We sell plant, cleaning and hair-care liquids in 500 ml refills.
Customers need a refillable trigger spray bottle to pour them into, and we ask for a design of one.

1. Volume: 1,000,000 a year.
2. It takes a whole 500 ml refill below the neck, and the user can see the level.
3. Assembled, it fits a shelf tray cell 90 mm wide, 120 mm long and 230 mm high.
4. Empty mass is 55 g at most.
5. The neck has a 28-400 finish, so that our refill caps also fit: thread 27.13 to 27.64 mm across, pitch 4.23 mm.
6. One full pull gives at least 0.5 ml.
7. Normal spraying takes no more than 20 N at the trigger. A 30 N pull with the outlet shut must do no harm.
8. The user sets off, mist or jet by hand, and the setting stays put.
9. It does not leak when knocked over, and the bottle does not suck flat as it empties.
10. Standing upright, it sprays until no more than 25 ml is left.
11. The sprayer comes off by hand for filling. Once back on, it can point any way the user likes.
12. It is used with wet hands, and holds water, plant feed, hair products and diluted household cleaners.
13. The maker is a plastics moulding shop. It cannot stretch-blow bottles, and its injection moulds have neither unscrewing cores nor slides that draw on a slope.

The designer's answer:

**What one pull must do**

The dose sets the pump. A 10 mm bore with an 8 mm stroke sweeps about 0.62 ml (77 mm² mean area x 8 mm). An 8 mm bore would need a 10 mm stroke for even 0.5 ml, and would swing the fingertips 31 mm; mine swings them 25 mm.

The trigger's tip is 60 mm from its pivot and the piston's line about 19 mm, a ratio of 3.2. I take 3 bar as the spraying pressure. At the end of the stroke the piston then needs 23 N for the liquid and 17 N for the spring, so the tip needs 40 x 19 / 60 = 13 N before friction.

The abuse case is 30 N with the outlet shut. At the start of the stroke the arm is 18.1 mm, so the piston gets 30 x 60 / 18.1 = 99 N. Less 7.5 N of spring, over 78.5 mm², that is about 12 bar. I size the wet walls for 13 bar and the trigger for 35 N.

**A sloping pump in moulds that only draw straight**

A level pump would be easier to mould. With the same pivot and starting point, though, the trigger would slide 2.8 mm across the piston's nose in a stroke. Sloped up 25 degrees to the rear, it slides 1 mm and pushes within 0.5 mm of the axis. The slope stays.

No slide can draw along that slope, nor along the outlet, which points 15 degrees up. I therefore mould the cylinder and the barrel apart from the body. Each plugs level into it from the front and is welded by ultrasound. The cylinder's end wall melts onto a ridge 0.35 mm high, and the barrel's wings melt into two grooves. A 4 x 1 mm O-ring seals the barrel's plug.

All the injection-moulded head pieces are polypropylene, which suits watery contents, welds to itself and bends enough for snaps. The body's side walls are 1.3 mm thick and spread to let the trigger's pegs in.

**Return, valves and air**

The return spring is 0.65 mm stainless wire, since it stands in the liquid. It is compressed from 24.5 to 18.5 mm at rest and to 10.5 mm at full stroke. Its 11 active coils, closed ends and unground tips are solid at about 9.1 mm, which leaves 1.4 mm.

Two 4 mm glass balls are the valves. The inlet ball falls onto its seat by weight and lifts 1 mm to a post. The outlet ball has a 0.26 N spring on a 9.4 mm² seat, so it opens at about 0.3 bar and stays shut at any angle.

Air must replace the liquid, yet a fallen bottle must not leak. A separate flap valve would be one more piece to seal. Instead the silicone piston seal has two lips, and a 1 mm vent hole in the cylinder lies between them at rest. In a pull the front lip passes the hole and air enters. The trigger's play and the bend of its stop should let the piston rest 0.8 to 1.4 mm further out than its nominal place; that is an estimate, and the hole is placed for it.

**Three settings from one thread**

A finned spinner sits between the outlet ball and the nozzle, and the ball's spring holds it against the nozzle's end wall. In that position liquid can only pass two tangential grooves, 0.45 mm square, into a swirl chamber and out of a 0.6 mm orifice: mist. A third of a turn inward moves the nozzle 0.5 mm on its 1.5 mm pitch, and the spinner clamps the ball shut. Half a turn outward from mist moves it 0.75 mm. The spinner stops on a pressed-in bushing after 0.3 mm, so liquid bypasses the grooves and leaves as a jet. A 7 x 1.5 mm O-ring seals the nozzle, and its friction keeps the setting.

With no unscrewing cores, inside threads must strip from the mould. The nozzle's is 0.4 mm high and overlaps the barrel's by 0.3 mm. If the orifice clogs, 13 bar pushes the nozzle off with 90 N (69 mm² x 1.3 MPa). At mist, over 2.3 turns or 25 mm² of thread, that is 3.6 MPa; at jet, over 1.8 turns, it is 4.6 MPa.

**A cap that turns while the head stays aimed**

If the head itself carried the neck thread, it would point wherever the thread ran tight. A separate cap snaps over a 0.55 mm ledge on the body and turns freely. It clamps the collar's flange and a foam washer on the bottle's lip, which seals the neck and holds the aim. Its stripped thread is 0.75 mm high and overlaps the neck's by 0.65 mm a side.

The collar also carries the inlet seat and the dip tube, and has holes for air. The tube bows out into the heel, because the middle of the floor is domed.

**The bottle, and where the grams go**

Tinted PET shows the level. The bottle is 78 mm across and 150 mm high, and holds about 530 ml below the neck. Forty shallow ribs give a wet hand some hold. The shop blows from plain tube, so the neck cannot be solid: it has a 1 mm wall that follows the thread, and a lip turned inward to a 2 mm land for the washer.

Neck and sides are blown from one tube, which thins about threefold on its way out from the neck to the sides (78 / 25 mm). An even tube with a 1 mm neck would leave them only 0.3 mm, so it is extruded thicker there, for 0.55 mm. At 0.75 mm the bottle would weigh roughly 38 g (370 cm² x 0.75 mm x 1.35 g/cm³) and, with up to 24 g for all the rest, the whole would be 7 g too heavy. A thinner wall throughout would save the mass but weaken the neck. I keep the neck at 1 mm and thin only the wall below it: 0.55 mm there saves about 9 g (350 cm² x 0.2 mm x 1.35 g/cm³), for a bottle of about 29 g and about 53 g in all. That leaves 2 g, so the shop has to hold the bottle's weight within 5%. Softer sides may cost some grip and give way sooner to suction, so both need a test.

**Making and buying**

At a million a year, moulds for the head pieces pay. Body, trigger, cylinder and barrel part down the middle with slides for their hollows; the round pieces draw along their axes. Running faces must be free of gates, so the piston is gated on its nose, beside the strip where the trigger slides, the spinner between two fins and the bushing on a small flat.

The seal is moulded silicone, the washer is die-cut foam, the dip tube is extruded, bowed and cut, and the springs are coiled. Balls and O-rings are bought.

**Order of assembly**

Weld the cylinder into the body, then the barrel with its O-ring. Drop in the outlet ball, its spring and the spinner. Press in the bushing with its O-ring and screw on the nozzle. Insert the return spring, then the piston with its greased seal, and snap in the trigger. Snap on the cap, press in the collar with its ball, and add washer and dip tube. Test, then screw the sprayer to the bottle.

**Check against the brief**

- Volume: to be tested; cavities and cycle times are not yet proven.
- 500 ml and visible level: met, about 530 ml, see-through.
- Tray cell: met, 78 mm wide, about 105 mm long, 209 mm high, in 90 x 120 x 230 mm.
- Mass: about 53 g (29 g of bottle and 24 g of the rest) against 55 g, so met only while the bottle keeps within its 5%; to be weighed.
- Neck: met as drawn, 27.5 mm across (27.13 to 27.64 mm allowed), pitch 4.23 mm; blown necks are to be gauged.
- Dose: 0.62 ml swept; the delivered dose is to be tested.
- 20 N pull: not shown. It takes 13 N at the tip but 20 N at 38 mm from the pivot (40 x 19 / 38), before friction; if grip tests put the fingers there, the return spring must be softer.
- 30 N, outlet shut: to be tested. The cylinder's wall sees about 6 MPa (1.3 MPa x 4.9 / 1.0 mm), but the welds and the collar's press fit need burst tests.
- Off, mist, jet: the travels are there; spray and holding are to be tested.
- Leaks and venting: to be tested, with aged samples, since the piston's rest moves as the stop creeps.
- Remainder: met as drawn, about 18 ml below the top edge of the tube's mouth against 25 ml; at 4 ml per mm of height, the mouth may sit at most 1.7 mm too high.
- Refilling and aim: met; the cap turns apart from the head.
- Contents: to be soak-tested.
- Maker: no stretch-blowing, unscrewing cores or sloping slides. The PET must be an extrusion-blowing grade, still to be chosen, since ordinary bottle PET sags as a tube.

Weak spots still open: both stripped threads are shallow, and the nozzle's needs more turns if it lets go below 90 N. The trigger's rest stop should yield if the trigger is forced forward with about 40 N, by estimate; its brace must grow if the buyer, still to be asked, wants more. The collar's gate mark lies against the washer's foam, and needs a look on first shots.

design.py (build123d, millimetres) builds the pieces and their assembly, and ends with product, the parts list, where each made piece names the folder of its shop programs. Its other words: bodies: what moves as one, the first standing still; joins: how the copies of a body hold; joints: a tree, each at 0 in the pose drawn; after: joints that move first; holds_by: the pair that keeps a setting, or hand, or load; flexible: thin and springy; stops: copies that meet at the end of a range; followers: pushed along until they touch; springs: their two ends; order: each copy with the way it comes from, and how far; show: about six seconds of the product at work; comes_out: pulls right out; yearly: how many are made in a year; spec: the ratings, loads, sizes and flows of such a product; lead: screwed in along its way.

FILE: design.py
"""Ribbed 500 ml trigger spray bottle."""
from math import asin, cos, degrees, radians, sin, sqrt, tan

from build123d import *


DRAFT, CORE_DRAFT, FLANK = 1, 0.6, 30  # degrees
TAPER = tan(radians(CORE_DRAFT))
TIGHT = 0.1  # press fits and the shear joint of the barrel's weld, a side
LEAD = 0.4  # their lead-ins
PLAY = 0.25  # running fits

# Bottle
BOTTLE_R, HEEL_R, SIDE_TOP, RIBS, RIB_DEPTH = 39, 9, 104, 40, 0.7
BOTTLE_WALL, NECK_WALL = 0.55, 1  # blown from a tube, not from a preform with a solid neck: the neck's wall is sized for the cap's load, the rest for the mass
SHOULDER = [(BOTTLE_R, SIDE_TOP), (36.3, 112), (31, 117), (25, 120.3), (19, 124.3), (11.5, 131)]
DOME = [(18, -0.2), (15.5, 2.6), (11, 7.5), (4.5, 10.5)]
NECK_Z, LIP_Z, RING_R, RING_Z, RING_H = 128, 150, 13.5, 137.5, 2.2
NECK_R, NECK_THREAD_R, NECK_PITCH, NECK_THREAD_W, NECK_THREAD_Z, NECK_TURNS = 12.5, 13.75, 4.23, 2.4, 143, 1.1  # neck finish 28-400
LIP_R, LIP_T = 10.5, 0.9  # the lip turns inward: it is the washer's land and keeps the neck round

# Closure
CAP_R, CAP_H = 14.7, 14.4
CAP_TOP, CAP_GAP = 1.3, 0.2
GRIP_R, GRIP_RIBS, GRIP_LONG, GRIP_SHORT = 15.4, 24, 7.5, 5.5
CAP_BORE_R = 13.85  # at half height, for the neck finish 28-400
CAP_THREAD_H = 0.75  # as high as strips from its core
WASHER_R, WASHER_T, WASHER_SQUEEZE, WASHER_HOLE, WASHER_CORNER = 13.5, 1.5, 0.5, 6.8, 0.5
FLANGE_R, FLANGE_T = 13, 2  # the cap clamps this flange of the collar, and the washer under it, on the lip
WASHER_Z = LIP_Z - WASHER_SQUEEZE
CAP_Z = WASHER_Z + WASHER_T + FLANGE_T + CAP_TOP - CAP_H
HEAD_Z = CAP_Z + CAP_H + CAP_GAP

# Body: the head's origin is the middle of the tower's foot, and side outlines are (x, z)
WALL, BODY_W, TAIL_W, STRUT_W, GUSSET_W = 1.3, 16, 12, 9, 3
TOWER_R, FOOT_R, FOOT_H, CROWN_R, RIM_R = 10.9, 13.3, 2.4, 3, 0.7
CAP_HOLE_R = TOWER_R + PLAY
TOWER = [(TOWER_R, FOOT_H), (10.7, 11), (9.2, 21), (6.5, 31)]
CROWN = [(-34.2, 52.2), (-14.5, 46.2), (0, 40.8), (28.5, 21)]
SKIRT = [(2, 14.3), (-10, 14.3)]
STRUT = [(26, 19.8), (12.3, 31), (0, 39)]
GUSSET = [(2.5, 38), (6, 28), (7.6, 27), (8.8, 29.4), (12.8, 31.4), (11, 33)]
TAIL_TOP = [(6, 11.4), (23.5, 20.8), (36.4, 21.2)]
TAIL_UNDER = [(36.4, 19.4), (23.5, 18.6), (6, 8.4)]
PIVOT, PIVOT_D = (-33.5, 34.5), 3.7
CEILING = [(-31, 49.7), (-14.5, 44.8), (-0.5, 39.6)]

# Inlet
PLUG_R, PLUG_H, COLLAR_Z = TOWER_R - WALL, 7, WASHER_Z + WASHER_T - HEAD_Z
LEDGE, LEDGE_H = 0.55, 1  # the cap snaps over this ledge of the body, which lies flush in the collar's flange and keeps the head from lifting
CLAMP_Z = COLLAR_Z + FLANGE_T
BODY_Z = CLAMP_Z - LEDGE_H
RISER_R, RISER_Z, STEM_R, STEM_TOP, STEM_END = 4.3, 12.5, 3.7, 18.4, -9
PORT_D, PORT_X, VENT_D, VENT_X = 1.4, 3.45, 1, -7.4
BALL_D, BALL_Z, BALL_LIFT, THROAT_R, POST_R = 4, 16.3, 1, 1.1, 1.3  # the ball stays deep in its cup, under a level post
THROAT_Z = BALL_Z - BALL_D / 2 / sin(radians(45))  # the apex of the ball's seat

# No slide draws along the slopes of cylinder and barrel: they are moulded apart, plugged level into the body and welded by ultrasound
SOCKET_X, SOCKET_Z, SOCKET_W, SOCKET_H, SOCKET_L, SOCKET_END = -10.8, 26.3, 12.6, 17.4, 2.2, 2
OUTLET_X, OUTLET_Z, OUTLET_R, OUTLET_L, PASSAGE_Z = -17.6, 39, 2.8, 4, 37
PLUG_RING_BORE, PLUG_RING_CORD, PLUG_GLAND_H, PLUG_GLAND_W = 4, 1, 0.75, 1.4
WING_Z, WING_T, WING_END, RAIL_Y = 44, 1.6, -33, 5

# Pump: s runs up the cylinder from the spring's front end, t across it
PUMP_AT, PUMP_SLOPE = (-13, 23.5), 25
MOUTH, SPRING_L, SPRING_D, PISTON_R, PISTON_NOSE = -6, 18.5, 5.5, 4, -18
BORE_R, BORE_END, STROKE, FLOOR_T = 5, 12.8, 8, -6.5
VENT_AT = 2  # close behind the front lip, since the spring takes up the trigger's play and the piston rests further out than drawn
WELD_AT, RIDGE_W, RIDGE_H = 13.9, 0.6, 0.35  # a horn in the bore welds the cylinder's end wall on a ridge of the body
SPRING_WIRE, SPRING_FREE, SPRING_COILS, SPRING_ROOM = 0.65, 24.5, 11, SPRING_D / 2 + PLAY  # 7.5 N at rest
SEAL_FLOOR, SEAL_STEM_R, SEAL_STEM, SEAL_BASE_R, SEAL_LIP_R, VENT_LIP, SEAL_WAIST, SEAL_LIP = 1.5, 2.8, 5, 4, 5.2, 1.7, 2.9, 4.5
GUIDE_R, GUIDE_FRONT, GUIDE_REAR, CROSS_W = BORE_R - 0.15, -5.6, 0.7, 1.2

# Barrel: a runs forward from the root of the nose, b across it
BARREL_AT, BARREL_SLOPE = (-38, 45), 15
PLATE_TOP, PLATE_FOOT = 6.6, -10
PLATE_T, BRACE_W = 1.8, 7
PANEL, PANEL_DEPTH = [(-5, 2.4), (-40, 2), (-38, 3.6), (-23, 5.1), (-5, 5.6)], 0.6
NOZZLE_AT, NOZZLE_L, NOZZLE_R, NOZZLE_TIP_R, NOZZLE_FLATS = 1, 14.2, 8, 6.1, 8
NOZZLE_END, PILOT_DEPTH, ORIFICE_D = 1, 0.5, 0.6
NOZZLE_BORE_R, NOZZLE_THREAD_H = 6.05, 0.4  # a fine thread, as high as strips from its core
NOSE_R, NOSE_L, NOSE_BORE_R, SPIGOT_R, SPIGOT_AT = 5.5, 10.15, 3.4, 4.5, 6.25
NOSE_THREAD_R, NOSE_PITCH, NOSE_THREAD_W, NOSE_THREAD_AT, NOSE_TURNS = 5.95, 1.5, 0.95, 0.8, 3.3
O_RING_BORE, O_RING_CORD, GLAND_R, GLAND_W = 7, 1.5, 4.7, 1.9
BUSHING_AT, BUSHING_BORE_R, BUSHING_FACE = 3.6, 2.5, NOSE_L + GLAND_W + 0.8
GATE_FLAT = 0.35  # a flat on the bushing's flange keeps its gate off the nozzle's sealing bore

# Outlet valve: one spring shuts the ball, which opens at 0.3 bar, and keeps the spinner on the nozzle's end wall
VALVE_AT, SEAT_R, SEAT_ANGLE, VALVE_LIFT, JET_LIFT = -1.5, 1.5, 30, 0.5, 0.3
SHUT_SPARE = 0.35  # the nozzle can go on so far after it has shut the ball
VALVE_SPRING_D, VALVE_SPRING_WIRE, VALVE_SPRING_COILS, VALVE_SPRING_L, VALVE_SPRING_FREE = 2.4, 0.2, 10, 8, 10
SPINNER_R, POCKET_R, FIN_R, RIB_R, SWIRL_R, SWIRL_W = 2.15, 1.4, 2.85, 2.4, 1.25, 0.45  # the ribs slide in the bushing, whose bore closes when it is pressed in
VALVE_SPRING_AT = VALVE_AT + sqrt((BALL_D / 2) ** 2 - (VALVE_SPRING_D / 2 - VALVE_SPRING_WIRE) ** 2)
SPINNER_AT, SPINNER_FACE = VALVE_AT + VALVE_LIFT + sqrt((BALL_D / 2) ** 2 - POCKET_R ** 2), NOZZLE_AT + NOZZLE_L - NOZZLE_END

# Trigger
FINGER = [(-65.4, -16.4), (-48.4, 10), (-41.2, 25.3)]
KNUCKLE, NOTCH = (-45, 30), (-30.3, 19.5)
CHEEK = [(-34.5, 8.8), (-48.4, -7.5), (-63, -17.2)]
TRIGGER_W, TRIGGER_WALL, EAR_R, EAR_T, PEG_L = BODY_W - 2 * WALL - 2 * PLAY, 1.4, 4.6, 2.4, 1.5
NUB_R, NUB_T, NUB_W = 2, 0.5, 2.3
WEB_Z, WEB_END, WEB_T = 13, -33, 0.8  # a web ties the rib that pushes the piston to both cheeks, and keeps them apart
PAD_H, PAD_W = 3, TRIGGER_W - 0.8  # a pad on each cheek passes between the body's walls and lands flat on the cylinder's mouth

# Dip tube, from its socket down
TUBE_D, TUBE_WALL, TUBE_TOP = 5, 0.7, -3
TUBE_PATH = [(0, 0, -8), (8, -3, -30), (26, -18, -77), (-1.5, -31.5, -147)]


def frame(at, slope):
    """A plane at that point of the side view, whose z axis rises by slope."""
    c, s = cos(radians(slope)), sin(radians(slope))
    return Plane((at[0], 0, at[1]), x_dir=(s, 0, -c), z_dir=(c, 0, s))


def on_pump(s, t):
    return tuple(Vector(PUMP_AT) + Vector(s, t).rotate(Axis.Z, PUMP_SLOPE))[:2]


def on_barrel(a, b):
    return tuple(Vector(BARREL_AT) + Vector(-a, b).rotate(Axis.Z, -BARREL_SLOPE))[:2]


PUMP, BARREL = frame(PUMP_AT, PUMP_SLOPE), frame(BARREL_AT, 180 - BARREL_SLOPE)
STOP, STOP_WAY = on_barrel(0, PLATE_FOOT), Vector(1, 0).rotate(Axis.Z, 2)  # where the trigger rests under the barrel's plate
NUB = on_pump(PISTON_NOSE - NUB_R, NUB_T)
LEVER = (Vector(NUB) - Vector(PIVOT)).rotate(Axis.Z, -PUMP_SLOPE)
SWING = degrees(asin((LEVER.X + STROKE) / LEVER.length) - asin(LEVER.X / LEVER.length))
PLUG_RING = Plane.YZ.offset(OUTLET_X + OUTLET_L / 2).shift_origin((OUTLET_X + OUTLET_L / 2, 0, OUTLET_Z))


def turned(*profile):
    """A solid of revolution about z through points (r, z)."""
    with BuildPart() as part:
        with BuildSketch(Plane.XZ):
            Polygon(*profile, align=None)
        revolve(axis=Axis.Z)
    return part.part


def slab(outline, width=BODY_W, taper=0):
    """A side outline (a sketch, or its corners), thickened to both sides of the parting."""
    if isinstance(outline, list):
        with BuildSketch() as sketch:
            Polygon(*outline, align=None)
        outline = sketch.sketch
    with BuildPart() as part:
        extrude(Plane.XZ * outline, width / 2, both=True, taper=taper)
    return part.part


def wedge(start, end, width):
    """An upright blade along x, width thick at start and thinning by a core's draft toward end."""
    thin = width / 2 - abs(end - start) * TAPER
    with BuildPart() as part:
        with BuildSketch():
            Polygon((start, -width / 2), (end, -thin), (end, thin), (start, width / 2), align=None)
        extrude(amount=100, both=True)
    return part.part


def peg(x, z, length, width, height=None, taper=CORE_DRAFT, lead=0):
    """A round or oval peg that runs level from (x, z) toward the rear, with a lead-in on its end."""
    with BuildPart() as part:
        with BuildSketch(Plane.YZ.offset(x)), Locations((0, z)):
            SlotOverall(height, width, rotation=90) if height else Circle(width / 2)
        extrude(amount=length - lead, taper=taper)
        if lead:
            extrude(part.faces().sort_by(Axis.X)[-1], lead, taper=FLANK)
    return part.part


def side_edges(part):
    """The edges round both side faces."""
    layers = part.edges().group_by(Axis.Y)
    return layers[0] + layers[-1]


def thread(root, crest, width, pitch, z, turns, short=0):
    """A right-hand ridge that starts on +x at height z, less short turns at each end."""
    sunk = root + (0.2 if root > crest else -0.2)
    foot, tip = (width / 2 + d * tan(radians(FLANK)) for d in (0.2, -abs(crest - root)))
    with BuildPart() as part:
        with BuildLine():
            Helix(pitch, pitch * (turns - 2 * short), root)
        with BuildSketch(Plane.XZ):
            Polygon((sunk, -foot), (crest, -tip), (crest, tip), (sunk, foot), align=None)
        sweep(is_frenet=True)
    return Pos(0, 0, z + short * pitch) * Rot(Z=360 * short) * part.part


def flank_gap(root, bore, width):
    """How far apart an outer and an inner ridge lie when their flanks bear."""
    return width - (bore - root) * tan(radians(FLANK)) + 0.03


def ribbed(r, z, upright=1):
    """The bottle's section at height z: convex ribs with their crests on radius r. upright: the cosine of the wall's lean."""
    crests, valleys = [], []
    for k in range(RIBS):
        angle = 360 * (k + 0.5) / RIBS
        most = 0.1 + 1.3 * abs(tan(radians(angle)))  # the valleys next to the mould's two seams are shallower
        valleys.append(Vector(r * (1 - min(RIB_DEPTH / upright, most) / BOTTLE_R), 0, z).rotate(Axis.Z, angle))
        crests.append(Vector(r, 0, z).rotate(Axis.Z, 360 * k / RIBS))
    return Face(Wire([Edge.make_three_point_arc(valleys[k - 1], crests[k], valleys[k]) for k in range(RIBS)]))


def ribbed_slope(points, tangents, wall, last_wall):
    """Sections along a curve through points (r, z), set in by the wall. A curve that falls has the bottle on its other side."""
    curve, sections = Edge.make_spline([Vector(p) for p in points], [Vector(t) for t in tangents]), []
    for k in range(13):
        way = curve % (k / 12)
        spot = curve @ (k / 12) + way.rotate(Axis.Z, 90) * (wall + (last_wall - wall) * (k / 12) ** 8)
        sections.append(ribbed(spot.X, spot.Y, way.Y))
    return sections


def bottle_form(wall=0, neck_wall=0, top=LIP_Z):
    """The bottle as a solid, less its wall, which thickens over the top of the shoulder to that of the neck."""
    heel = [(BOTTLE_R - HEEL_R + 0.5, wall)]
    heel += [(BOTTLE_R - HEEL_R + (HEEL_R - wall) * sin(radians(a)), HEEL_R - (HEEL_R - wall) * cos(radians(a))) for a in range(15, 91, 15)]
    neck = NECK_R - neck_wall
    with BuildPart() as form:
        loft([ribbed(*p) for p in heel])
        extrude(ribbed(*heel[-1]), SIDE_TOP - HEEL_R)
        loft(ribbed_slope(SHOULDER, [(0, 1), (-1, 1)], wall, neck_wall))
        add(turned((0, NECK_Z), (neck, NECK_Z), (neck, top), (0, top)))
        loft(ribbed_slope(DOME[::-1], [(1, -0.3), (1, -0.4)], wall, wall), mode=Mode.SUBTRACT)
    return form.part


def bottle_blank():
    with BuildPart() as blank:
        add(bottle_form())
        with BuildSketch(Plane.XZ), Locations((NECK_R, RING_Z)):
            RectangleRounded(2 * (RING_R - NECK_R), RING_H, 0.9)
        revolve(axis=Axis.Z)
        add(thread(NECK_R, NECK_THREAD_R, NECK_THREAD_W, NECK_PITCH, NECK_THREAD_Z, NECK_TURNS))
    return blank.part


def make_bottle():
    bore = NECK_R - NECK_WALL
    with BuildPart() as bottle:
        add(bottle_blank())
        add(bottle_form(BOTTLE_WALL, NECK_WALL, LIP_Z - LIP_T), mode=Mode.SUBTRACT)
        add(thread(bore, bore + 0.9, 1.6, NECK_PITCH, NECK_THREAD_Z, NECK_TURNS, 0.01), mode=Mode.SUBTRACT)  # the wall follows thread and ring
        add(turned((bore - 0.2, RING_Z - 0.8), (bore + 1, RING_Z - 0.1), (bore + 1, RING_Z + 0.1), (bore - 0.2, RING_Z + 0.8)), mode=Mode.SUBTRACT)
        with Locations((0, 0, LIP_Z)):
            Hole(LIP_R, 2 * LIP_T)
    return bottle.part


def make_cap():
    under, lean = CAP_H - CAP_TOP, CAP_H / 2 * TAPER
    with BuildPart() as cap:
        add(turned((CAP_BORE_R + lean, 0), (GRIP_R, 0), (GRIP_R - 0.1, 1), (CAP_R + 3 * lean, 1), (CAP_R, CAP_H),
                   (CAP_HOLE_R, CAP_H), (CAP_HOLE_R + 0.05, under), (FLANGE_R + 0.1, under), (CAP_BORE_R - lean, under - 1.8)))
        fillet(cap.edges().filter_by(GeomType.CIRCLE).group_by(Axis.Z)[-1].sort_by(SortBy.RADIUS)[-1], 1.3)
        for start, length in ((0, GRIP_LONG), (360 / GRIP_RIBS, GRIP_SHORT)):
            rib = turned((0, 0.5), (0.6, 0.5), (0.48, length - 0.4), (0.2, length), (0, length))
            with PolarLocations(CAP_R + 0.05, GRIP_RIBS // 2, start):
                add(rib)
        start = NECK_THREAD_Z - CAP_Z - flank_gap(NECK_R, CAP_BORE_R, NECK_THREAD_W)
        add(thread(CAP_BORE_R, CAP_BORE_R - CAP_THREAD_H, NECK_THREAD_W, NECK_PITCH, start, 1.25))
    return cap.part


def make_washer():  # the corners of its hole let air into the bottle
    with BuildPart() as washer:
        with BuildSketch():
            Circle(WASHER_R)
            RectangleRounded(WASHER_HOLE, WASHER_HOLE, WASHER_CORNER, mode=Mode.SUBTRACT)
        extrude(amount=WASHER_T)
    return washer.part


def make_collar():
    cup, web = BALL_D / 2 + 0.4, PLUG_H - WALL
    plug, stem, grip = PLUG_R + TIGHT, RISER_R + TIGHT, TUBE_D / 2 - TIGHT
    flange = [(FLANGE_R, COLLAR_Z), (FLANGE_R - 0.05, CLAMP_Z), (CAP_HOLE_R + LEDGE + 0.15, CLAMP_Z), (CAP_HOLE_R + 0.15, BODY_Z)]
    outside = [*flange, (plug, BODY_Z), (plug - (web - BODY_Z) * TAPER, web), (plug - 0.5, PLUG_H),
               (stem + (RISER_Z - PLUG_H) * TAPER, PLUG_H), (stem - (STEM_TOP - 0.6 - RISER_Z) * TAPER, STEM_TOP - 0.6), (stem - 0.3, STEM_TOP)]
    bore = [(cup, STEM_TOP), (cup - 0.05, THROAT_Z + cup - 0.05), (THROAT_R, THROAT_Z + THROAT_R), (THROAT_R, THROAT_Z), (1.8, THROAT_Z - 1), (2, TUBE_TOP),
            (grip, TUBE_TOP), (grip, STEM_END + 1), (grip + 0.5, STEM_END)]
    under = [(STEM_R, STEM_END), (STEM_R + 0.25, web), (plug - WALL, web), (plug - WALL + 0.15, COLLAR_Z)]
    with BuildPart() as collar:
        add(turned(*outside, *bore, *under))
        with PolarLocations((plug - WALL + stem) / 2, 2):  # vents
            Hole(PORT_D / 2)
    return collar.part


def make_ball():
    with BuildPart() as ball:
        Sphere(BALL_D / 2)
    return ball.part


def tube_path():
    with BuildLine() as path:
        run = Line((0, 0, 0), TUBE_PATH[0])
        for point in TUBE_PATH[1:]:
            run = TangentArc(run @ 1, point, tangent=run % 1)
    return path.wire()


def make_dip_tube():
    with BuildPart() as tube:
        with BuildSketch():
            Circle(TUBE_D / 2)
            Circle(TUBE_D / 2 - TUBE_WALL, mode=Mode.SUBTRACT)
        sweep(path=tube_path())
    return tube.part


def tower_form(inset):
    """The bullet-shaped tower, inset from its outer face."""
    points = [(r - inset, z) for r, z in TOWER]
    with BuildPart() as tower:
        with BuildSketch(Plane.XZ):
            with BuildLine():
                Polyline(points[-1], (0, points[-1][1]), (0, FOOT_H), *points[:2])
                ThreePointArc(*points[1:])
            make_face()
        revolve(axis=Axis.Z)
    return tower.part


def tail_form():
    """The rest for the web of the hand."""
    with BuildSketch() as outline:
        with BuildLine():
            ThreePointArc(*TAIL_TOP)
            ThreePointArc(*TAIL_UNDER)
            Line(TAIL_TOP[-1], TAIL_UNDER[0])
            Line(TAIL_UNDER[-1], TAIL_TOP[0])
        make_face()
        fillet(outline.vertices().sort_by(Axis.X)[-2:], 0.8)
    with BuildPart() as tail:
        add(slab(outline.sketch, TAIL_W, DRAFT))
        fillet(side_edges(tail), 0.5)
        with BuildSketch():
            RectangleRounded(2 * TAIL_TOP[-1][0] + 0.4, TAIL_W + 0.4, 4)
        extrude(amount=PIVOT[1], mode=Mode.INTERSECT)
    return tail.part


def body_blank():
    """The body's outside, before it is cored."""
    with BuildLine():
        front = ThreePointArc(*CROWN[:3])
        rear = TangentArc(*CROWN[2:], tangent=front % 1)
    with BuildSketch() as housing:
        with BuildLine():
            add(front)
            Polyline(CROWN[2], rear @ 0.07, on_pump(SPRING_L + 2, -4.5), *SKIRT,
                     on_barrel(-PLATE_T, PLATE_FOOT - 1.2), CROWN[0])
        make_face()
        fillet(housing.vertices().sort_by(Axis.X)[0], 2.5)
    with BuildSketch() as strut:
        with BuildLine():
            add(rear)
            ThreePointArc(*STRUT)
            Line(CROWN[3], STRUT[0])
            Line(STRUT[-1], CROWN[2])
        make_face()
    with BuildSketch(Plane.XZ.offset(BODY_W / 2 - PANEL_DEPTH), Plane.XZ.offset(-BODY_W / 2)) as panels:
        Polygon(*[on_barrel(*p) for p in PANEL], align=None)
        fillet(panels.vertices(), 0.5)
    ledge = [(CAP_HOLE_R, BODY_Z), (CAP_HOLE_R + LEDGE, CLAMP_Z - 0.2), (CAP_HOLE_R + LEDGE, CLAMP_Z), (TOWER_R, CLAMP_Z)]
    foot = turned((0, BODY_Z), *ledge, (TOWER_R, 0), (FOOT_R, 0.1), (FOOT_R, FOOT_H - 0.2), (0, FOOT_H + 1.5))
    with BuildPart() as blank:
        add(slab(housing.sketch, taper=DRAFT))
        fillet([e for e in side_edges(blank) if e.center().X > PIVOT[0] and e.center().Z > PIVOT[1] or e.center().X > 0], CROWN_R)
        fillet([e for e in side_edges(blank) if e.center().X < -15 and e.center().Z < PIVOT[1]], RIM_R)
        extrude(panels.sketch, PANEL_DEPTH, dir=(0, -1, 0), mode=Mode.SUBTRACT)
        add(slab(strut.sketch, STRUT_W, DRAFT))
        add(slab(GUSSET, GUSSET_W, DRAFT))
        add(tail_form())
        add(tower_form(0))
        add(foot.fillet(1.3, [foot.edges().filter_by(GeomType.CIRCLE).sort_by(Axis.Z)[-1]]))
        with Locations(Plane.XZ), Locations(PIVOT):
            Cylinder(PIVOT_D / 2, 2 * BODY_W, mode=Mode.SUBTRACT)
    return blank.part


def socket(grow, length, taper=CORE_DRAFT, lead=0):  # the cylinder's oval seat in the body
    return peg(SOCKET_X, SOCKET_Z, length, SOCKET_W + 2 * grow, SOCKET_H + 2 * grow, taper, lead)

def front_room():
    """All that is cored from the front: the room between the side walls, the seats of barrel, cylinder and spring, and the outlet passage."""
    out, back, rail, half = -60, CEILING[-1][0], WING_Z - 2, WING_T / 2
    top, bottom, step, boss = SOCKET_Z + SOCKET_H / 2, SOCKET_Z - SOCKET_H / 2, VENT_X + 0.9, 2 * OUTLET_R + 1.8
    low, high = on_pump(WELD_AT, -SPRING_ROOM)[1], on_pump(SPRING_L, SPRING_ROOM - 0.1)[1]
    with BuildSketch() as vault:
        with BuildLine():
            arc = ThreePointArc(*CEILING)
            Polyline(CEILING[-1], arc @ 1 + arc % 1 * 5, (5, 0), (out - 5, 0), (out - 5, CEILING[0][1] + 0.6), CEILING[0])
        make_face()
    with BuildPart() as ridge:  # melts in the weld that closes the pump chamber
        length = (high - low) / cos(radians(PUMP_SLOPE)) + 0.4
        with BuildSketch(PUMP.offset(WELD_AT)), Locations((SPRING_ROOM + 0.2 - length / 2, 0)):
            SlotOverall(length + 2 * RIDGE_W, 2 * (SPRING_ROOM + 0.3 + RIDGE_W))
            SlotOverall(length, 2 * (SPRING_ROOM + 0.3), mode=Mode.SUBTRACT)
        extrude(amount=-RIDGE_H, taper=FLANK)
    pocket = [(out, rail + 0.4), (back, rail - 0.4), (back, top - 1), (SOCKET_X, top - 1.2), (SOCKET_X, bottom - 0.2), on_pump(MOUTH - 1, FLOOR_T), (out, 13)]
    groove = [(out, WING_Z - half - 0.3), (WING_END + 0.5, WING_Z - half), (WING_END + 0.5, WING_Z + half), (out, WING_Z + half + 0.3)]
    between_rails = [(out, rail - 2), (-4, rail - 2), (-4, 55), (out, 55)]
    seat = [(SOCKET_X - 1, 10), (step, 10), (step, bottom + 1.7), on_pump(WELD_AT, FLOOR_T), on_pump(WELD_AT, 10), (SOCKET_X - 1, 40)]
    spring = [on_pump(s, t) for s, t in ((BORE_END, -10), (SPRING_L, -10), (SPRING_L, 10), (BORE_END, 10))]
    passage = [(OUTLET_X, OUTLET_Z - OUTLET_R + 0.1), (PORT_X, PASSAGE_Z - 0.5), (PORT_X, PASSAGE_Z + 0.7), (OUTLET_X, OUTLET_Z + 2)]
    with BuildPart() as room:
        add([slab(corners) & wedge(out, 5, BODY_W - 2 * WALL + 0.5) for corners in (pocket, groove)])
        add(slab(between_rails) & wedge(out, 5, 2 * RAIL_Y + 0.5))
        add(slab(vault.sketch, taper=10), mode=Mode.INTERSECT)
        add(socket(WALL - 0.1, 15, -CORE_DRAFT), mode=Mode.SUBTRACT)
        add(peg(OUTLET_X, OUTLET_Z, 20, boss, taper=-CORE_DRAFT), mode=Mode.SUBTRACT)  # the outlet's boss
        add(peg(OUTLET_X, OUTLET_Z + 8, 20, 2, 16, -CORE_DRAFT), mode=Mode.SUBTRACT)  # its rib to the roof
        add(peg(OUTLET_X, OUTLET_Z, OUTLET_L + 0.6, 2 * OUTLET_R))
        add(peg(OUTLET_X, OUTLET_Z, 0.5, 2 * OUTLET_R + 0.5, taper=FLANK))  # leads the O-ring in
        add(slab(passage) & wedge(OUTLET_X, 5, PORT_D + 0.6))
        add(socket(0, SOCKET_END - SOCKET_X) & slab(seat))
        add(peg(-5, (low + high) / 2, 11, 2 * SPRING_ROOM + 0.2, high - low + 0.15) & slab(spring))
        add(ridge.part, mode=Mode.SUBTRACT)
    return room.part


def riser_room():
    """All that is cored from below: the hollow of the tower, the riser, and the inlet, outlet and vent ports."""
    roof, under, post = FLOOR_T - WALL, SOCKET_Z - SOCKET_H / 2 - WALL, BALL_Z + BALL_D / 2 + BALL_LIFT
    limit = [(-15, BODY_Z), (15, BODY_Z), on_pump(28, roof), on_pump(5, roof), (VENT_X + 2, under), (-15, under)]
    riser = [(RISER_R, RISER_Z), (RISER_R + WALL, RISER_Z), (RISER_R + WALL + 0.3, RISER_Z + 20), (RISER_R - 20 * TAPER, RISER_Z + 20)]
    with BuildPart() as room:
        add(tower_form(WALL + 0.1))
        add(turned((0, BODY_Z), (PLUG_R, BODY_Z), (PLUG_R - (PLUG_H - BODY_Z) * TAPER, PLUG_H), (PLUG_R - 0.5, PLUG_H + 1), (0, PLUG_H + 1)))
        add(turned(*riser), mode=Mode.SUBTRACT)
        add(turned((0, post), (POST_R, post), (POST_R + 0.2, post + 5), (0, post + 5)), mode=Mode.SUBTRACT)  # the ball's stop
        add(slab(limit, 2 * FOOT_R), mode=Mode.INTERSECT)
        for x, start, top in ((PORT_X, STEM_TOP, PASSAGE_Z + 0.3), (VENT_X, under - 1, under + 2)):
            with Locations((x, 0, (start + top) / 2)):
                Cylinder(PORT_D / 2, top - start)
    return room.part


def make_body():
    with BuildPart() as body:
        add(body_blank())
        add(front_room(), mode=Mode.SUBTRACT)
        add(riser_room(), mode=Mode.SUBTRACT)
    return body.part


def cylinder_blank():
    """A cup with an oval flange, which steadies it in the body and shuts the vent off from the outside."""
    own, r = PUMP.location.inverse(), BORE_R + 1.2
    faces = [(SOCKET_X, 10), (SOCKET_X + SOCKET_L, 10), (SOCKET_X + SOCKET_L, 40), (SOCKET_X, 40)]
    with BuildPart() as blank:
        add(turned((0, MOUTH), (r, MOUTH), (r, BORE_END - 6), (r - 0.3, WELD_AT - 0.8), (r - 0.3, WELD_AT), (0, WELD_AT)))
        add(own * (socket(TIGHT, SOCKET_L, lead=LEAD) & slab(faces, taper=DRAFT)))
        add(own * slab([(SOCKET_END - 0.1, 10), (10, 10), (10, 40), (SOCKET_END - 0.1, 40)]), mode=Mode.SUBTRACT)  # clears the inlet's wall
    return blank.part


def cylinder_rooms():
    """The bore with the spring's hole in its end wall, and the vent, which lies between the seal's lips at rest."""
    bore = [(BORE_R + 0.45, MOUTH), (BORE_R + 10 * TAPER, MOUTH + 0.5), (BORE_R - 8 * TAPER, BORE_END), (SPRING_ROOM + 0.2, BORE_END), (SPRING_ROOM, WELD_AT)]
    return [turned((0, MOUTH), *bore, (0, WELD_AT)), Plane.YZ.shift_origin((0, 0, VENT_AT)) * turned((0, 0), (VENT_D / 2, 0), (VENT_D / 2, 30), (0, 30))]


def make_cylinder():
    with BuildPart() as cylinder:
        add(cylinder_blank())
        add(cylinder_rooms(), mode=Mode.SUBTRACT)
    return cylinder.part


def barrel_blank():
    own, slope = BARREL.location.inverse(), cos(radians(BARREL_SLOPE))
    end, root, half = (BARREL_AT[0] - OUTLET_X) / slope + 1, on_barrel(-PLATE_T / 2, 0)[0] - 0.5, WING_T / 2 + 0.13 + TIGHT
    plate = [STOP, on_barrel(0, 10), on_barrel(-PLATE_T, 10), Vector(STOP) + STOP_WAY * (PLATE_T / slope)]
    wings = [(root, WING_Z - half), (WING_END - 2 * LEAD, WING_Z - half), (WING_END, WING_Z - half + LEAD),
             (WING_END, WING_Z + half - LEAD), (WING_END - 2 * LEAD, WING_Z + half), (root + 0.4, WING_Z + half)]
    with BuildPart() as blank:
        with BuildSketch(), Locations((PLATE_TOP, 0)):
            RectangleRounded(25, BODY_W - 1.4, CROWN_R, align=(Align.MAX, Align.CENTER))
        extrude(amount=2 * PLATE_T, both=True)
        add(own * slab(plate, taper=DRAFT), mode=Mode.INTERSECT)
        add(turned((0, end), (SEAT_R + 0.8, end), (SEAT_R + 1.3, VALVE_AT - 4), (NOSE_R - 1, -1), (NOSE_R, -0.5), (NOSE_R, SPIGOT_AT),
                   (SPIGOT_R, SPIGOT_AT + 0.3), (SPIGOT_R, NOSE_L), (0, NOSE_L)))
        add(thread(NOSE_R, NOSE_THREAD_R, NOSE_THREAD_W, NOSE_PITCH, NOSE_THREAD_AT, NOSE_TURNS))
        add(own * slab(wings, BODY_W - 2 * WALL - 0.3, DRAFT))  # welded in the body's grooves
        add(own * slab([on_barrel(-PLATE_T + 0.1, PLATE_FOOT + 0.7), on_barrel(-5, -1.5), on_barrel(-PLATE_T / 2, -1.5)], BRACE_W, DRAFT))  # braces the stop
        add(own * peg(OUTLET_X, OUTLET_Z, OUTLET_L, 2 * OUTLET_R - 0.1, lead=LEAD))  # the plug
        add(own * peg(OUTLET_X - 1.5, OUTLET_Z, 1.5, 2 * OUTLET_R + 1.4))  # its shoulder
        with BuildSketch(Plane(own * PLUG_RING.location)):  # the groove for its O-ring
            Circle(OUTLET_R)
            Circle(OUTLET_R - PLUG_GLAND_H, mode=Mode.SUBTRACT)
        extrude(amount=PLUG_GLAND_W / 2, both=True, mode=Mode.SUBTRACT)
    return blank.part


def barrel_room():
    """The nose's bore with a step for the bushing, the outlet ball's conical seat, and the passage."""
    apex, rise = VALVE_AT - BALL_D / 2 / sin(radians(SEAT_ANGLE)), 1 / tan(radians(SEAT_ANGLE))
    fit, bore = NOSE_BORE_R - (NOSE_L - BUSHING_AT) * TAPER, FIN_R + PLAY
    return turned((0, NOSE_L), (NOSE_BORE_R, NOSE_L), (fit, BUSHING_AT), (bore, BUSHING_AT), (bore - 0.05, apex + (bore - 0.05) * rise),
                  (SEAT_R, apex + SEAT_R * rise), (SEAT_R - 0.6, -27), (0, -27))


def make_plug_ring():  # drawn free; the body's bore squeezes it by 25%
    with BuildPart() as ring:
        Torus((PLUG_RING_BORE + PLUG_RING_CORD) / 2, PLUG_RING_CORD / 2)
    return ring.part


def make_barrel():
    with BuildPart() as barrel:
        add(barrel_blank())
        add(barrel_room(), mode=Mode.SUBTRACT)
    return barrel.part


def trigger_skin(inset):
    """All that lies behind the trigger's front face, inset from it, with rounded corners."""
    top = Vector(STOP) + STOP_WAY * 30
    with BuildSketch() as outline:
        with BuildLine():
            finger = ThreePointArc(*FINGER)
            ThreePointArc(FINGER[-1], KNUCKLE, STOP)
            below = finger @ 0 - finger % 0 * 10
            Polyline(STOP, top, (top.X, below.Y), below, FINGER[0])
        make_face()
        for corner, r in ((FINGER[-1], 1), (STOP, 4)):
            fillet(outline.vertices().sort_by_distance(corner)[0], r)
        offset(amount=-inset, kind=Kind.INTERSECTION)
    skin = slab(outline.sketch, TRIGGER_W - 2 * inset + (0.6 if inset else 0), 3 * DRAFT)
    return skin.fillet(2 - inset, [e for e in side_edges(skin) if e.center().X < top.X - 5 and e.center().Z > below.Y + 3])


def trigger_blank():
    heel, pad = (Vector(PIVOT) + (Vector(on_pump(MOUTH, t)) - Vector(PIVOT)).rotate(Axis.Z, -SWING) for t in (-PAD_H / 2, PAD_H / 2))  # meet the cylinder at full stroke
    ear, end, r = TRIGGER_W / 2, TRIGGER_W / 2 + PEG_L, (PIVOT_D - PLAY) / 2
    half = [(0, end), (r, end), (r, ear), (EAR_R - 0.2, ear)]
    with BuildPart() as pivot:  # ears, and pegs whose upper sides are ramps that spread the body's walls
        add(Plane.XZ * turned(*half, (EAR_R, 0), *[(x, -y) for x, y in half[::-1]]))
        with BuildSketch(Plane.YZ), Locations([(y, r + 0.1) for y in (-end - 0.1, end + 0.1)]):
            RegularPolygon(PEG_L, 4)
        extrude(amount=r, both=True, mode=Mode.SUBTRACT)
    with BuildSketch() as rear:
        with BuildLine():
            cheek = ThreePointArc(*CHEEK)
            tip = JernArc(CHEEK[-1], cheek % 1, 1.5, -150)
            Polyline(tip @ 1, (-70, 0), (-70, 45), (PIVOT[0] + EAR_R, 45), NOTCH, heel, CHEEK[0])
        make_face()
    with BuildPart() as blank:
        add(trigger_skin(0))
        add(slab(rear.sketch, 2 * TRIGGER_W, CORE_DRAFT), mode=Mode.INTERSECT)
        add(slab([(NOTCH[0], pad.Y), (NOTCH[0], heel.Y), heel, pad], PAD_W, CORE_DRAFT))
        add(Pos(PIVOT[0], 0, PIVOT[1]) * pivot.part)
    return blank.part


def trigger_room():
    """The trigger's channel and the gap between its ears, less the rib that pushes the piston, and its web."""
    gap, root = PIVOT[0] - EAR_R - 0.3, WEB_T / 2 + 20 * TAPER
    web = [(WEB_END - 20, WEB_Z - root), (WEB_END, WEB_Z - WEB_T / 2), (WEB_END, WEB_Z + WEB_T / 2), (WEB_END - 20, WEB_Z + root)]
    with BuildSketch() as rib:
        with BuildLine():
            nose = CenterArc(NUB, NUB_R, -80, 145)
            Polyline(nose @ 1, nose @ 1 + nose % 1 * 25, nose @ 0 - nose % 0 * 25, nose @ 0)
        make_face()
    with BuildPart() as room:
        add(trigger_skin(TRIGGER_WALL))
        add(slab([(gap, 30), (-5, 28), (-5, 45), (gap, 44)], TRIGGER_W))
        add(wedge(-5, -75, TRIGGER_W - 2 * TRIGGER_WALL + 0.8), mode=Mode.INTERSECT)
        add(slab([(-50, 26), (-5, 27), (-5, 46), (-50, 46)]) - wedge(-5, -75, TRIGGER_W - 2 * EAR_T + 0.6), mode=Mode.SUBTRACT)
        add(slab(rib.sketch) & wedge(-65, -25, NUB_W + 0.6), mode=Mode.SUBTRACT)
        add(slab(web), mode=Mode.SUBTRACT)
    return room.part


def make_trigger():
    with BuildPart() as trigger:
        add(trigger_blank())
        add(trigger_room(), mode=Mode.SUBTRACT)
    return trigger.part


def make_piston():
    rear, floor = -SEAL_FLOOR, PISTON_NOSE + 1.6
    guide = [(GUIDE_R - 0.07, GUIDE_FRONT), (GUIDE_R, GUIDE_REAR), (SEAL_BASE_R, GUIDE_REAR), (SEAL_BASE_R, rear)]  # runs in the bore and backs the seal
    with BuildPart() as piston:
        add(turned((0, PISTON_NOSE), (PISTON_R - 0.1, PISTON_NOSE), (PISTON_R + 0.1, GUIDE_FRONT - 0.4), *guide,
                   (SEAL_STEM_R, rear), (SEAL_STEM_R - 0.2, floor), (0, floor)))
        fillet(piston.edges().sort_by(Axis.Z)[0], 0.6)
        for turn in (0, 90):  # a cross that backs the seal's stem
            with BuildSketch(Plane.XY.offset(floor)):
                Rectangle(2 * SEAL_STEM_R + 1, CROSS_W, turn)
            extrude(amount=rear - SEAL_STEM - floor, taper=CORE_DRAFT)
    return piston.part


def make_piston_seal():  # 50 Shore A, fitted with PTFE grease; two thin lips
    waist, stem, base, end = BORE_R - 0.4, SEAL_STEM_R + TIGHT, SEAL_BASE_R + TIGHT / 2, -SEAL_FLOOR - SEAL_STEM
    plug = [(0, end), (stem - 0.5, end), (stem, end + 1), (stem, -SEAL_FLOOR), (base, -SEAL_FLOOR), (base, GUIDE_REAR)]
    vent_lip = [(waist, GUIDE_REAR), (SEAL_LIP_R, VENT_LIP - 0.3), (SEAL_LIP_R, VENT_LIP), (waist, VENT_LIP + 0.2)]
    pressure_lip = [(waist, SEAL_WAIST), (SEAL_LIP_R, SEAL_LIP - 0.4), (SEAL_LIP_R, SEAL_LIP), (waist, SEAL_LIP)]
    cup = [(waist - 0.9, SEAL_WAIST), (waist - 1, VENT_LIP), (SPRING_ROOM, GUIDE_REAR), (SPRING_ROOM, 0), (0, 0)]
    with BuildPart() as seal:
        add(turned(*plug, *vent_lip, *pressure_lip, *cup))
    return seal.part


def sleeve(d, wire, length):
    with BuildPart() as spring:
        with BuildSketch():
            Circle(d / 2)
            Circle(d / 2 - wire, mode=Mode.SUBTRACT)
        extrude(amount=length)
    return spring.part


def make_spring():
    return sleeve(SPRING_D, SPRING_WIRE, SPRING_L)


def make_valve_spring():
    return sleeve(VALVE_SPRING_D, VALVE_SPRING_WIRE, VALVE_SPRING_L)


def make_spinner():
    stop, floor = BUSHING_AT - JET_LIFT, VALVE_SPRING_AT + VALVE_SPRING_L
    with BuildPart() as spinner:
        with BuildSketch(Plane.XY.offset(SPINNER_AT)):  # four fins, whose shoulders stop on the bushing for a jet
            Rectangle(2 * NOSE_BORE_R, 1)
            Rectangle(1, 2 * NOSE_BORE_R)
        extrude(amount=SPINNER_FACE, taper=CORE_DRAFT)
        add(turned((0, SPINNER_AT), (FIN_R, SPINNER_AT), (FIN_R - 0.05, stop), (RIB_R, stop), (RIB_R - 0.12, SPINNER_FACE), (0, SPINNER_FACE)), mode=Mode.INTERSECT)
        add(turned((0, SPINNER_AT), (SPINNER_R, SPINNER_AT), (SPINNER_R - 0.15, SPINNER_FACE), (0, SPINNER_FACE)))
        add(turned((0, SPINNER_AT), (POCKET_R, SPINNER_AT), (POCKET_R - 0.1, floor), (0, floor)), mode=Mode.SUBTRACT)  # holds the spring; its mouth shuts the ball
        with BuildSketch(Plane.XY.offset(SPINNER_FACE)):  # swirl chamber and its two tangential grooves
            Circle(SWIRL_R)
            with PolarLocations(SWIRL_R - SWIRL_W / 2 - 0.02, 2):
                Rectangle(SWIRL_W, 3, align=(Align.CENTER, Align.MIN))
        extrude(amount=-SWIRL_W, mode=Mode.SUBTRACT)
    return spinner.part


def make_bushing():
    shank, flange, lead = NOSE_BORE_R + TIGHT, NOSE_L + GLAND_W, BUSHING_AT + 1
    with BuildPart() as bushing:
        add(turned((BUSHING_BORE_R + 0.1, BUSHING_AT), (shank - 0.2, BUSHING_AT), (shank - (NOSE_L - lead) * TAPER, lead), (shank, NOSE_L),
                   (shank, flange), (SPIGOT_R, flange), (SPIGOT_R, BUSHING_FACE), (BUSHING_BORE_R, BUSHING_FACE)))
        split(bisect_by=Plane.YZ.offset(SPIGOT_R - GATE_FLAT), keep=Keep.BOTTOM)
    return bushing.part


def make_o_ring():  # drawn free; the nozzle's bore squeezes it by 20%
    with BuildPart() as ring:
        Torus((O_RING_BORE + O_RING_CORD) / 2, O_RING_CORD / 2)
    return ring.part


def make_nozzle():
    bore, step, inner = NOZZLE_BORE_R, SPIGOT_AT - NOZZLE_AT + VALVE_LIFT + SHUT_SPARE, NOZZLE_L - NOZZLE_END
    gland = [(GLAND_R + 0.4, step + 0.15), (GLAND_R + 0.03, step + 0.8), (GLAND_R - 0.03, inner - PILOT_DEPTH)]  # seals for as long as the thread holds
    pilot = [(RIB_R + 0.2, inner - PILOT_DEPTH), (RIB_R - 0.08, inner)]  # centres the swirl chamber on the orifice
    with BuildPart() as nozzle:
        add(turned((0, 0), (NOZZLE_R, 0), (NOZZLE_TIP_R, NOZZLE_L), (0, NOZZLE_L)))
        fillet(nozzle.edges().sort_by(Axis.Z)[-1], 1)
        with BuildSketch():  # grip flats, which run out toward the tip
            RegularPolygon(NOZZLE_R - 0.55, NOZZLE_FLATS, major_radius=False)
        extrude(amount=NOZZLE_L, taper=3, mode=Mode.INTERSECT)
        add(turned((0, 0), (bore + 0.02, 0), (bore - 0.04, step), *gland, *pilot, (ORIFICE_D / 2, inner),
                   (ORIFICE_D / 2, inner + ORIFICE_D), (2 * ORIFICE_D, NOZZLE_L), (0, NOZZLE_L)), mode=Mode.SUBTRACT)
        start = NOSE_THREAD_AT - NOZZLE_AT + NOSE_PITCH - flank_gap(NOSE_R, bore, NOSE_THREAD_W)
        add(thread(bore, bore - NOZZLE_THREAD_H, NOSE_THREAD_W, NOSE_PITCH, start, 3))
    return nozzle.part

if __name__ == "__main__":
    head = Pos(0, 0, HEAD_Z)
    pump, barrel = head * PUMP.location, head * BARREL.location
    assembly = Compound(children=[
        Location() * make_bottle(),  # Bottle-1
        Pos(0, 0, CAP_Z) * make_cap(),  # Cap-1
        Pos(0, 0, WASHER_Z) * make_washer(),  # Washer-1
        head * make_collar(),  # Collar-1
        head * Pos(0, 0, BALL_Z) * make_ball(),  # Ball-1
        head * Pos(0, 0, TUBE_TOP) * make_dip_tube(),  # Dip tube-1
        head * make_body(),  # Body-1
        head * make_trigger(),  # Trigger-1
        pump * make_cylinder(),  # Cylinder-1
        pump * make_piston(),  # Piston-1
        pump * make_piston_seal(),  # Piston seal-1
        pump * make_spring(),  # Spring-1
        barrel * make_barrel(),  # Barrel-1
        head * PLUG_RING.location * make_plug_ring(),  # Plug ring-1
        barrel * Pos(0, 0, VALVE_AT) * make_ball(),  # Ball-2
        barrel * Pos(0, 0, VALVE_SPRING_AT) * make_valve_spring(),  # Valve spring-1
        barrel * make_spinner(),  # Spinner-1
        barrel * make_bushing(),  # Bushing-1
        barrel * Pos(0, 0, NOSE_L + GLAND_W / 2) * make_o_ring(),  # O-ring-1
        barrel * Pos(0, 0, NOZZLE_AT) * make_nozzle(),  # Nozzle-1
    ])


def spot(plane, along):
    return list(plane.origin + plane.z_dir * along + Vector(0, 0, HEAD_Z))


MILKY, SMOKE = "#dcdcea clear", "#50565e clear"
UP, DOWN, FRONT, AHEAD, OUT = [0, 0, 1], [0, 0, -1], [-1, 0, 0], list(BARREL.z_dir), list(-PUMP.z_dir)
SHUT, JET, FREE_TURN = -360 * VALVE_LIFT / NOSE_PITCH, 180, 360 * (NOSE_TURNS - 1)  # the nozzle's turn: 0 is mist, and at the last it leaves its thread
PULL, RELEASE = {"trigger": SWING, "outlet": VALVE_LIFT, "inlet": 0}, {"trigger": 0, "outlet": 0, "inlet": BALL_LIFT}
product = {
    "name": "Ribbed 500 ml trigger spray bottle",
    "yearly": 1000000,
    "pieces": {
        "Bottle": {"folder": "bottle", "material": "PET", "finish": SMOKE},
        "Cap": {"folder": "cap", "material": "PP", "finish": MILKY},
        "Washer": {"folder": "washer", "material": "foam", "finish": "white plastic"},
        "Collar": {"folder": "collar", "material": "PP", "finish": MILKY},
        "Ball": {"bought": "glass valve ball 4 mm", "material": "glass", "finish": "clear", "grams": 0.08},
        "Dip tube": {"folder": "dip_tube", "material": "PP", "finish": "#d4d6da plastic", "flexible": True},
        "Body": {"folder": "body", "material": "PP", "finish": MILKY},
        "Trigger": {"folder": "trigger", "material": "PP", "finish": MILKY},
        "Cylinder": {"folder": "cylinder", "material": "PP", "finish": MILKY},
        "Piston": {"folder": "piston", "material": "PP", "finish": MILKY},
        "Piston seal": {"folder": "piston_seal", "material": "silicone", "finish": MILKY},
        "Spring": {"folder": "spring", "material": "stainless steel 304", "finish": "stainless steel"},
        "Barrel": {"folder": "barrel", "material": "PP", "finish": MILKY},
        "Plug ring": {"bought": "ORING 4x1", "material": "silicone", "finish": MILKY},
        "Valve spring": {"folder": "valve_spring", "material": "stainless steel 304", "finish": "stainless steel"},
        "Spinner": {"folder": "spinner", "material": "PP", "finish": MILKY},
        "Bushing": {"folder": "bushing", "material": "PP", "finish": MILKY},
        "O-ring": {"bought": "ORING 7x1.5", "material": "silicone", "finish": MILKY},
        "Nozzle": {"folder": "nozzle", "material": "PP", "finish": MILKY},
    },
    "bodies": {
        "bottle": ["Bottle-1"],
        "cap": ["Cap-1"],
        "head": ["Body-1", "Cylinder-1", "Barrel-1", "Collar-1", "Washer-1", "Dip tube-1", "Bushing-1", "O-ring-1", "Plug ring-1", "Spring-1", "Valve spring-1"],
        "trigger": ["Trigger-1"],
        "piston": ["Piston-1", "Piston seal-1"],
        "inlet ball": ["Ball-1"],
        "outlet ball": ["Ball-2"],
        "spinner": ["Spinner-1"],
        "nozzle": ["Nozzle-1"],
    },
    "joins": [
        ["Cylinder-1", "Body-1", "weld"], ["Barrel-1", "Body-1", "weld"],  # the barrel is welded at its wings, just behind the plate that the horn bears on
        ["Trigger-1", "Body-1", "snap"], ["Cap-1", "Body-1", "snap"],  # both still turn
        ["Collar-1", "Body-1", "press"], ["Bushing-1", "Barrel-1", "press"], ["Dip tube-1", "Collar-1", "press"], ["Washer-1", "Collar-1", "press"], ["Piston seal-1", "Piston-1", "press"],
    ],
    "joints": [
        {"name": "cap", "type": "screw", "on": "bottle", "moves": "cap", "at": [0, 0, CAP_Z], "axis": UP, "pitch": NECK_PITCH, "range": [0, 450],
         "comes_out": True, "holds_by": ["Washer-1", "Bottle-1"]},
        {"name": "aim", "type": "hinge", "on": "cap", "moves": "head", "at": [0, 0, HEAD_Z], "axis": UP, "after": {"cap": 90}, "holds_by": ["Washer-1", "Bottle-1"]},
        {"name": "trigger", "type": "hinge", "on": "head", "moves": "trigger", "at": [PIVOT[0], 0, HEAD_Z + PIVOT[1]], "axis": [0, -1, 0], "range": [0, SWING]},
        {"name": "piston", "type": "slide", "on": "head", "moves": "piston", "at": spot(PUMP, 0), "axis": list(PUMP.z_dir), "range": [0, STROKE]},
        {"name": "inlet", "type": "slide", "on": "head", "moves": "inlet ball", "at": [0, 0, HEAD_Z + BALL_Z], "axis": UP, "range": [0, BALL_LIFT], "holds_by": "load"},
        {"name": "outlet", "type": "slide", "on": "head", "moves": "outlet ball", "at": spot(BARREL, VALVE_AT), "axis": AHEAD, "range": [0, VALVE_LIFT]},
        {"name": "spinner", "type": "slide", "on": "head", "moves": "spinner", "at": spot(BARREL, BUSHING_AT), "axis": AHEAD, "range": [-VALVE_LIFT, JET_LIFT]},
        {"name": "nozzle", "type": "screw", "on": "head", "moves": "nozzle", "at": spot(BARREL, BUSHING_AT), "axis": AHEAD, "pitch": NOSE_PITCH, "range": [SHUT, FREE_TURN],
         "comes_out": True, "holds_by": ["O-ring-1", "Nozzle-1"]},
    ],
    "followers": [{"joint": "piston", "between": ["Piston-1", "Trigger-1"], "toward": -1},
                  {"joint": "spinner", "between": ["Spinner-1", "Nozzle-1"], "toward": 1}],
    "springs": [{"copy": "Spring-1", "from": ["piston", spot(PUMP, 0)], "to": ["head", spot(PUMP, SPRING_L)]},
                {"copy": "Valve spring-1", "from": ["outlet ball", spot(BARREL, VALVE_SPRING_AT)], "to": ["spinner", spot(BARREL, VALVE_SPRING_AT + VALVE_SPRING_L)]}],
    "stops": [
        {"joint": "trigger", "at": 0, "between": ["Trigger-1", "Barrel-1"]},
        {"joint": "trigger", "at": SWING, "between": ["Trigger-1", "Cylinder-1"]},
        {"joint": "inlet", "at": 0, "between": ["Ball-1", "Collar-1"]},
        {"joint": "inlet", "at": BALL_LIFT, "between": ["Ball-1", "Body-1"]},
        {"joint": "outlet", "at": 0, "between": ["Ball-2", "Barrel-1"]},
        {"joint": "outlet", "at": VALVE_LIFT, "between": ["Ball-2", "Spinner-1"]},
        {"joint": "spinner", "at": JET_LIFT, "between": ["Spinner-1", "Bushing-1"]},
        {"joint": "spinner", "at": -VALVE_LIFT, "between": ["Spinner-1", "Ball-2"]},
        {"joint": "nozzle", "at": SHUT, "between": ["Nozzle-1", "Spinner-1"]},
    ],
    "order": [
        {"put": ["Bottle-1"]},
        {"group": "sprayer", "steps": [
            {"put": ["Body-1"]},
            {"put": ["Cylinder-1"], "from": FRONT, "travel": 50},
            {"group": "outlet", "steps": [{"put": ["Barrel-1"]}, {"put": ["Plug ring-1"], "from": [1, 0, 0], "travel": 5}]},
            {"put": ["@outlet"], "from": FRONT, "travel": 30},
            {"put": ["Ball-2"], "from": AHEAD, "travel": 20},
            {"put": ["Valve spring-1"], "from": AHEAD, "travel": 20},
            {"put": ["Spinner-1"], "from": AHEAD, "travel": 20},
            {"group": "insert", "steps": [{"put": ["Bushing-1"]}, {"put": ["O-ring-1"], "from": list(-BARREL.z_dir), "travel": 12}]},
            {"put": ["@insert"], "from": AHEAD, "travel": 15},
            {"put": ["Nozzle-1"], "from": AHEAD, "travel": 15, "lead": NOSE_PITCH, "at": spot(BARREL, 0)},
            {"put": ["Spring-1"], "from": OUT, "travel": 45},
            {"group": "plunger", "steps": [{"put": ["Piston-1"]}, {"put": ["Piston seal-1"], "from": list(PUMP.z_dir), "travel": 10}]},
            {"put": ["@plunger"], "from": OUT, "travel": 30},
            {"put": ["Trigger-1"], "from": DOWN, "travel": 35},
            {"put": ["Cap-1"], "from": DOWN, "travel": 10},
            {"group": "inlet valve", "steps": [{"put": ["Collar-1"]}, {"put": ["Ball-1"], "from": UP, "travel": 10}]},
            {"put": ["@inlet valve"], "from": DOWN, "travel": 40},
            {"put": ["Washer-1"], "from": DOWN, "travel": 15},
            {"put": ["Dip tube-1"], "from": DOWN, "travel": 20},
        ]},
        {"put": ["@sprayer"], "from": UP, "travel": 160, "lead": NECK_PITCH, "at": [0, 0, LIP_Z]},  # only the cap need turn
    ],
    "show": [
        {"move": PULL, "seconds": 0.7}, {"move": RELEASE, "seconds": 0.7},
        {"move": PULL, "seconds": 0.7}, {"move": RELEASE, "seconds": 0.7},
        {"move": {"nozzle": JET, "inlet": 0}, "seconds": 0.9},
        {"move": PULL, "seconds": 0.7}, {"move": RELEASE, "seconds": 0.7},
        {"move": {"nozzle": SHUT, "inlet": 0}, "seconds": 1},
    ],
    "spec": {
        "size": [None, 78, 210], "grams": 53,
        "loads": [{"joint": "trigger", "newtons": 35},
                  {"in": "Cylinder-1", "bar": 13}, {"in": "Body-1", "bar": 13}, {"in": "Barrel-1", "bar": 13}],
        "work": [{"drive": "trigger", "by": "hand", "out": "piston", "travel": STROKE, "newtons": 24}],
        "flows": [{"of": "water", "bar": 3, "in": list(tube_path() @ 0.97 + Vector(0, 0, HEAD_Z + TUBE_TOP)),
                   "out": spot(BARREL, NOZZLE_AT + NOZZLE_L - NOZZLE_END + ORIFICE_D / 2), "bore": SWIRL_W,
                   "open": {"inlet": BALL_LIFT, "outlet": VALVE_LIFT}, "shut": {"nozzle": SHUT}}],  # the two valves open in turn
    },
}
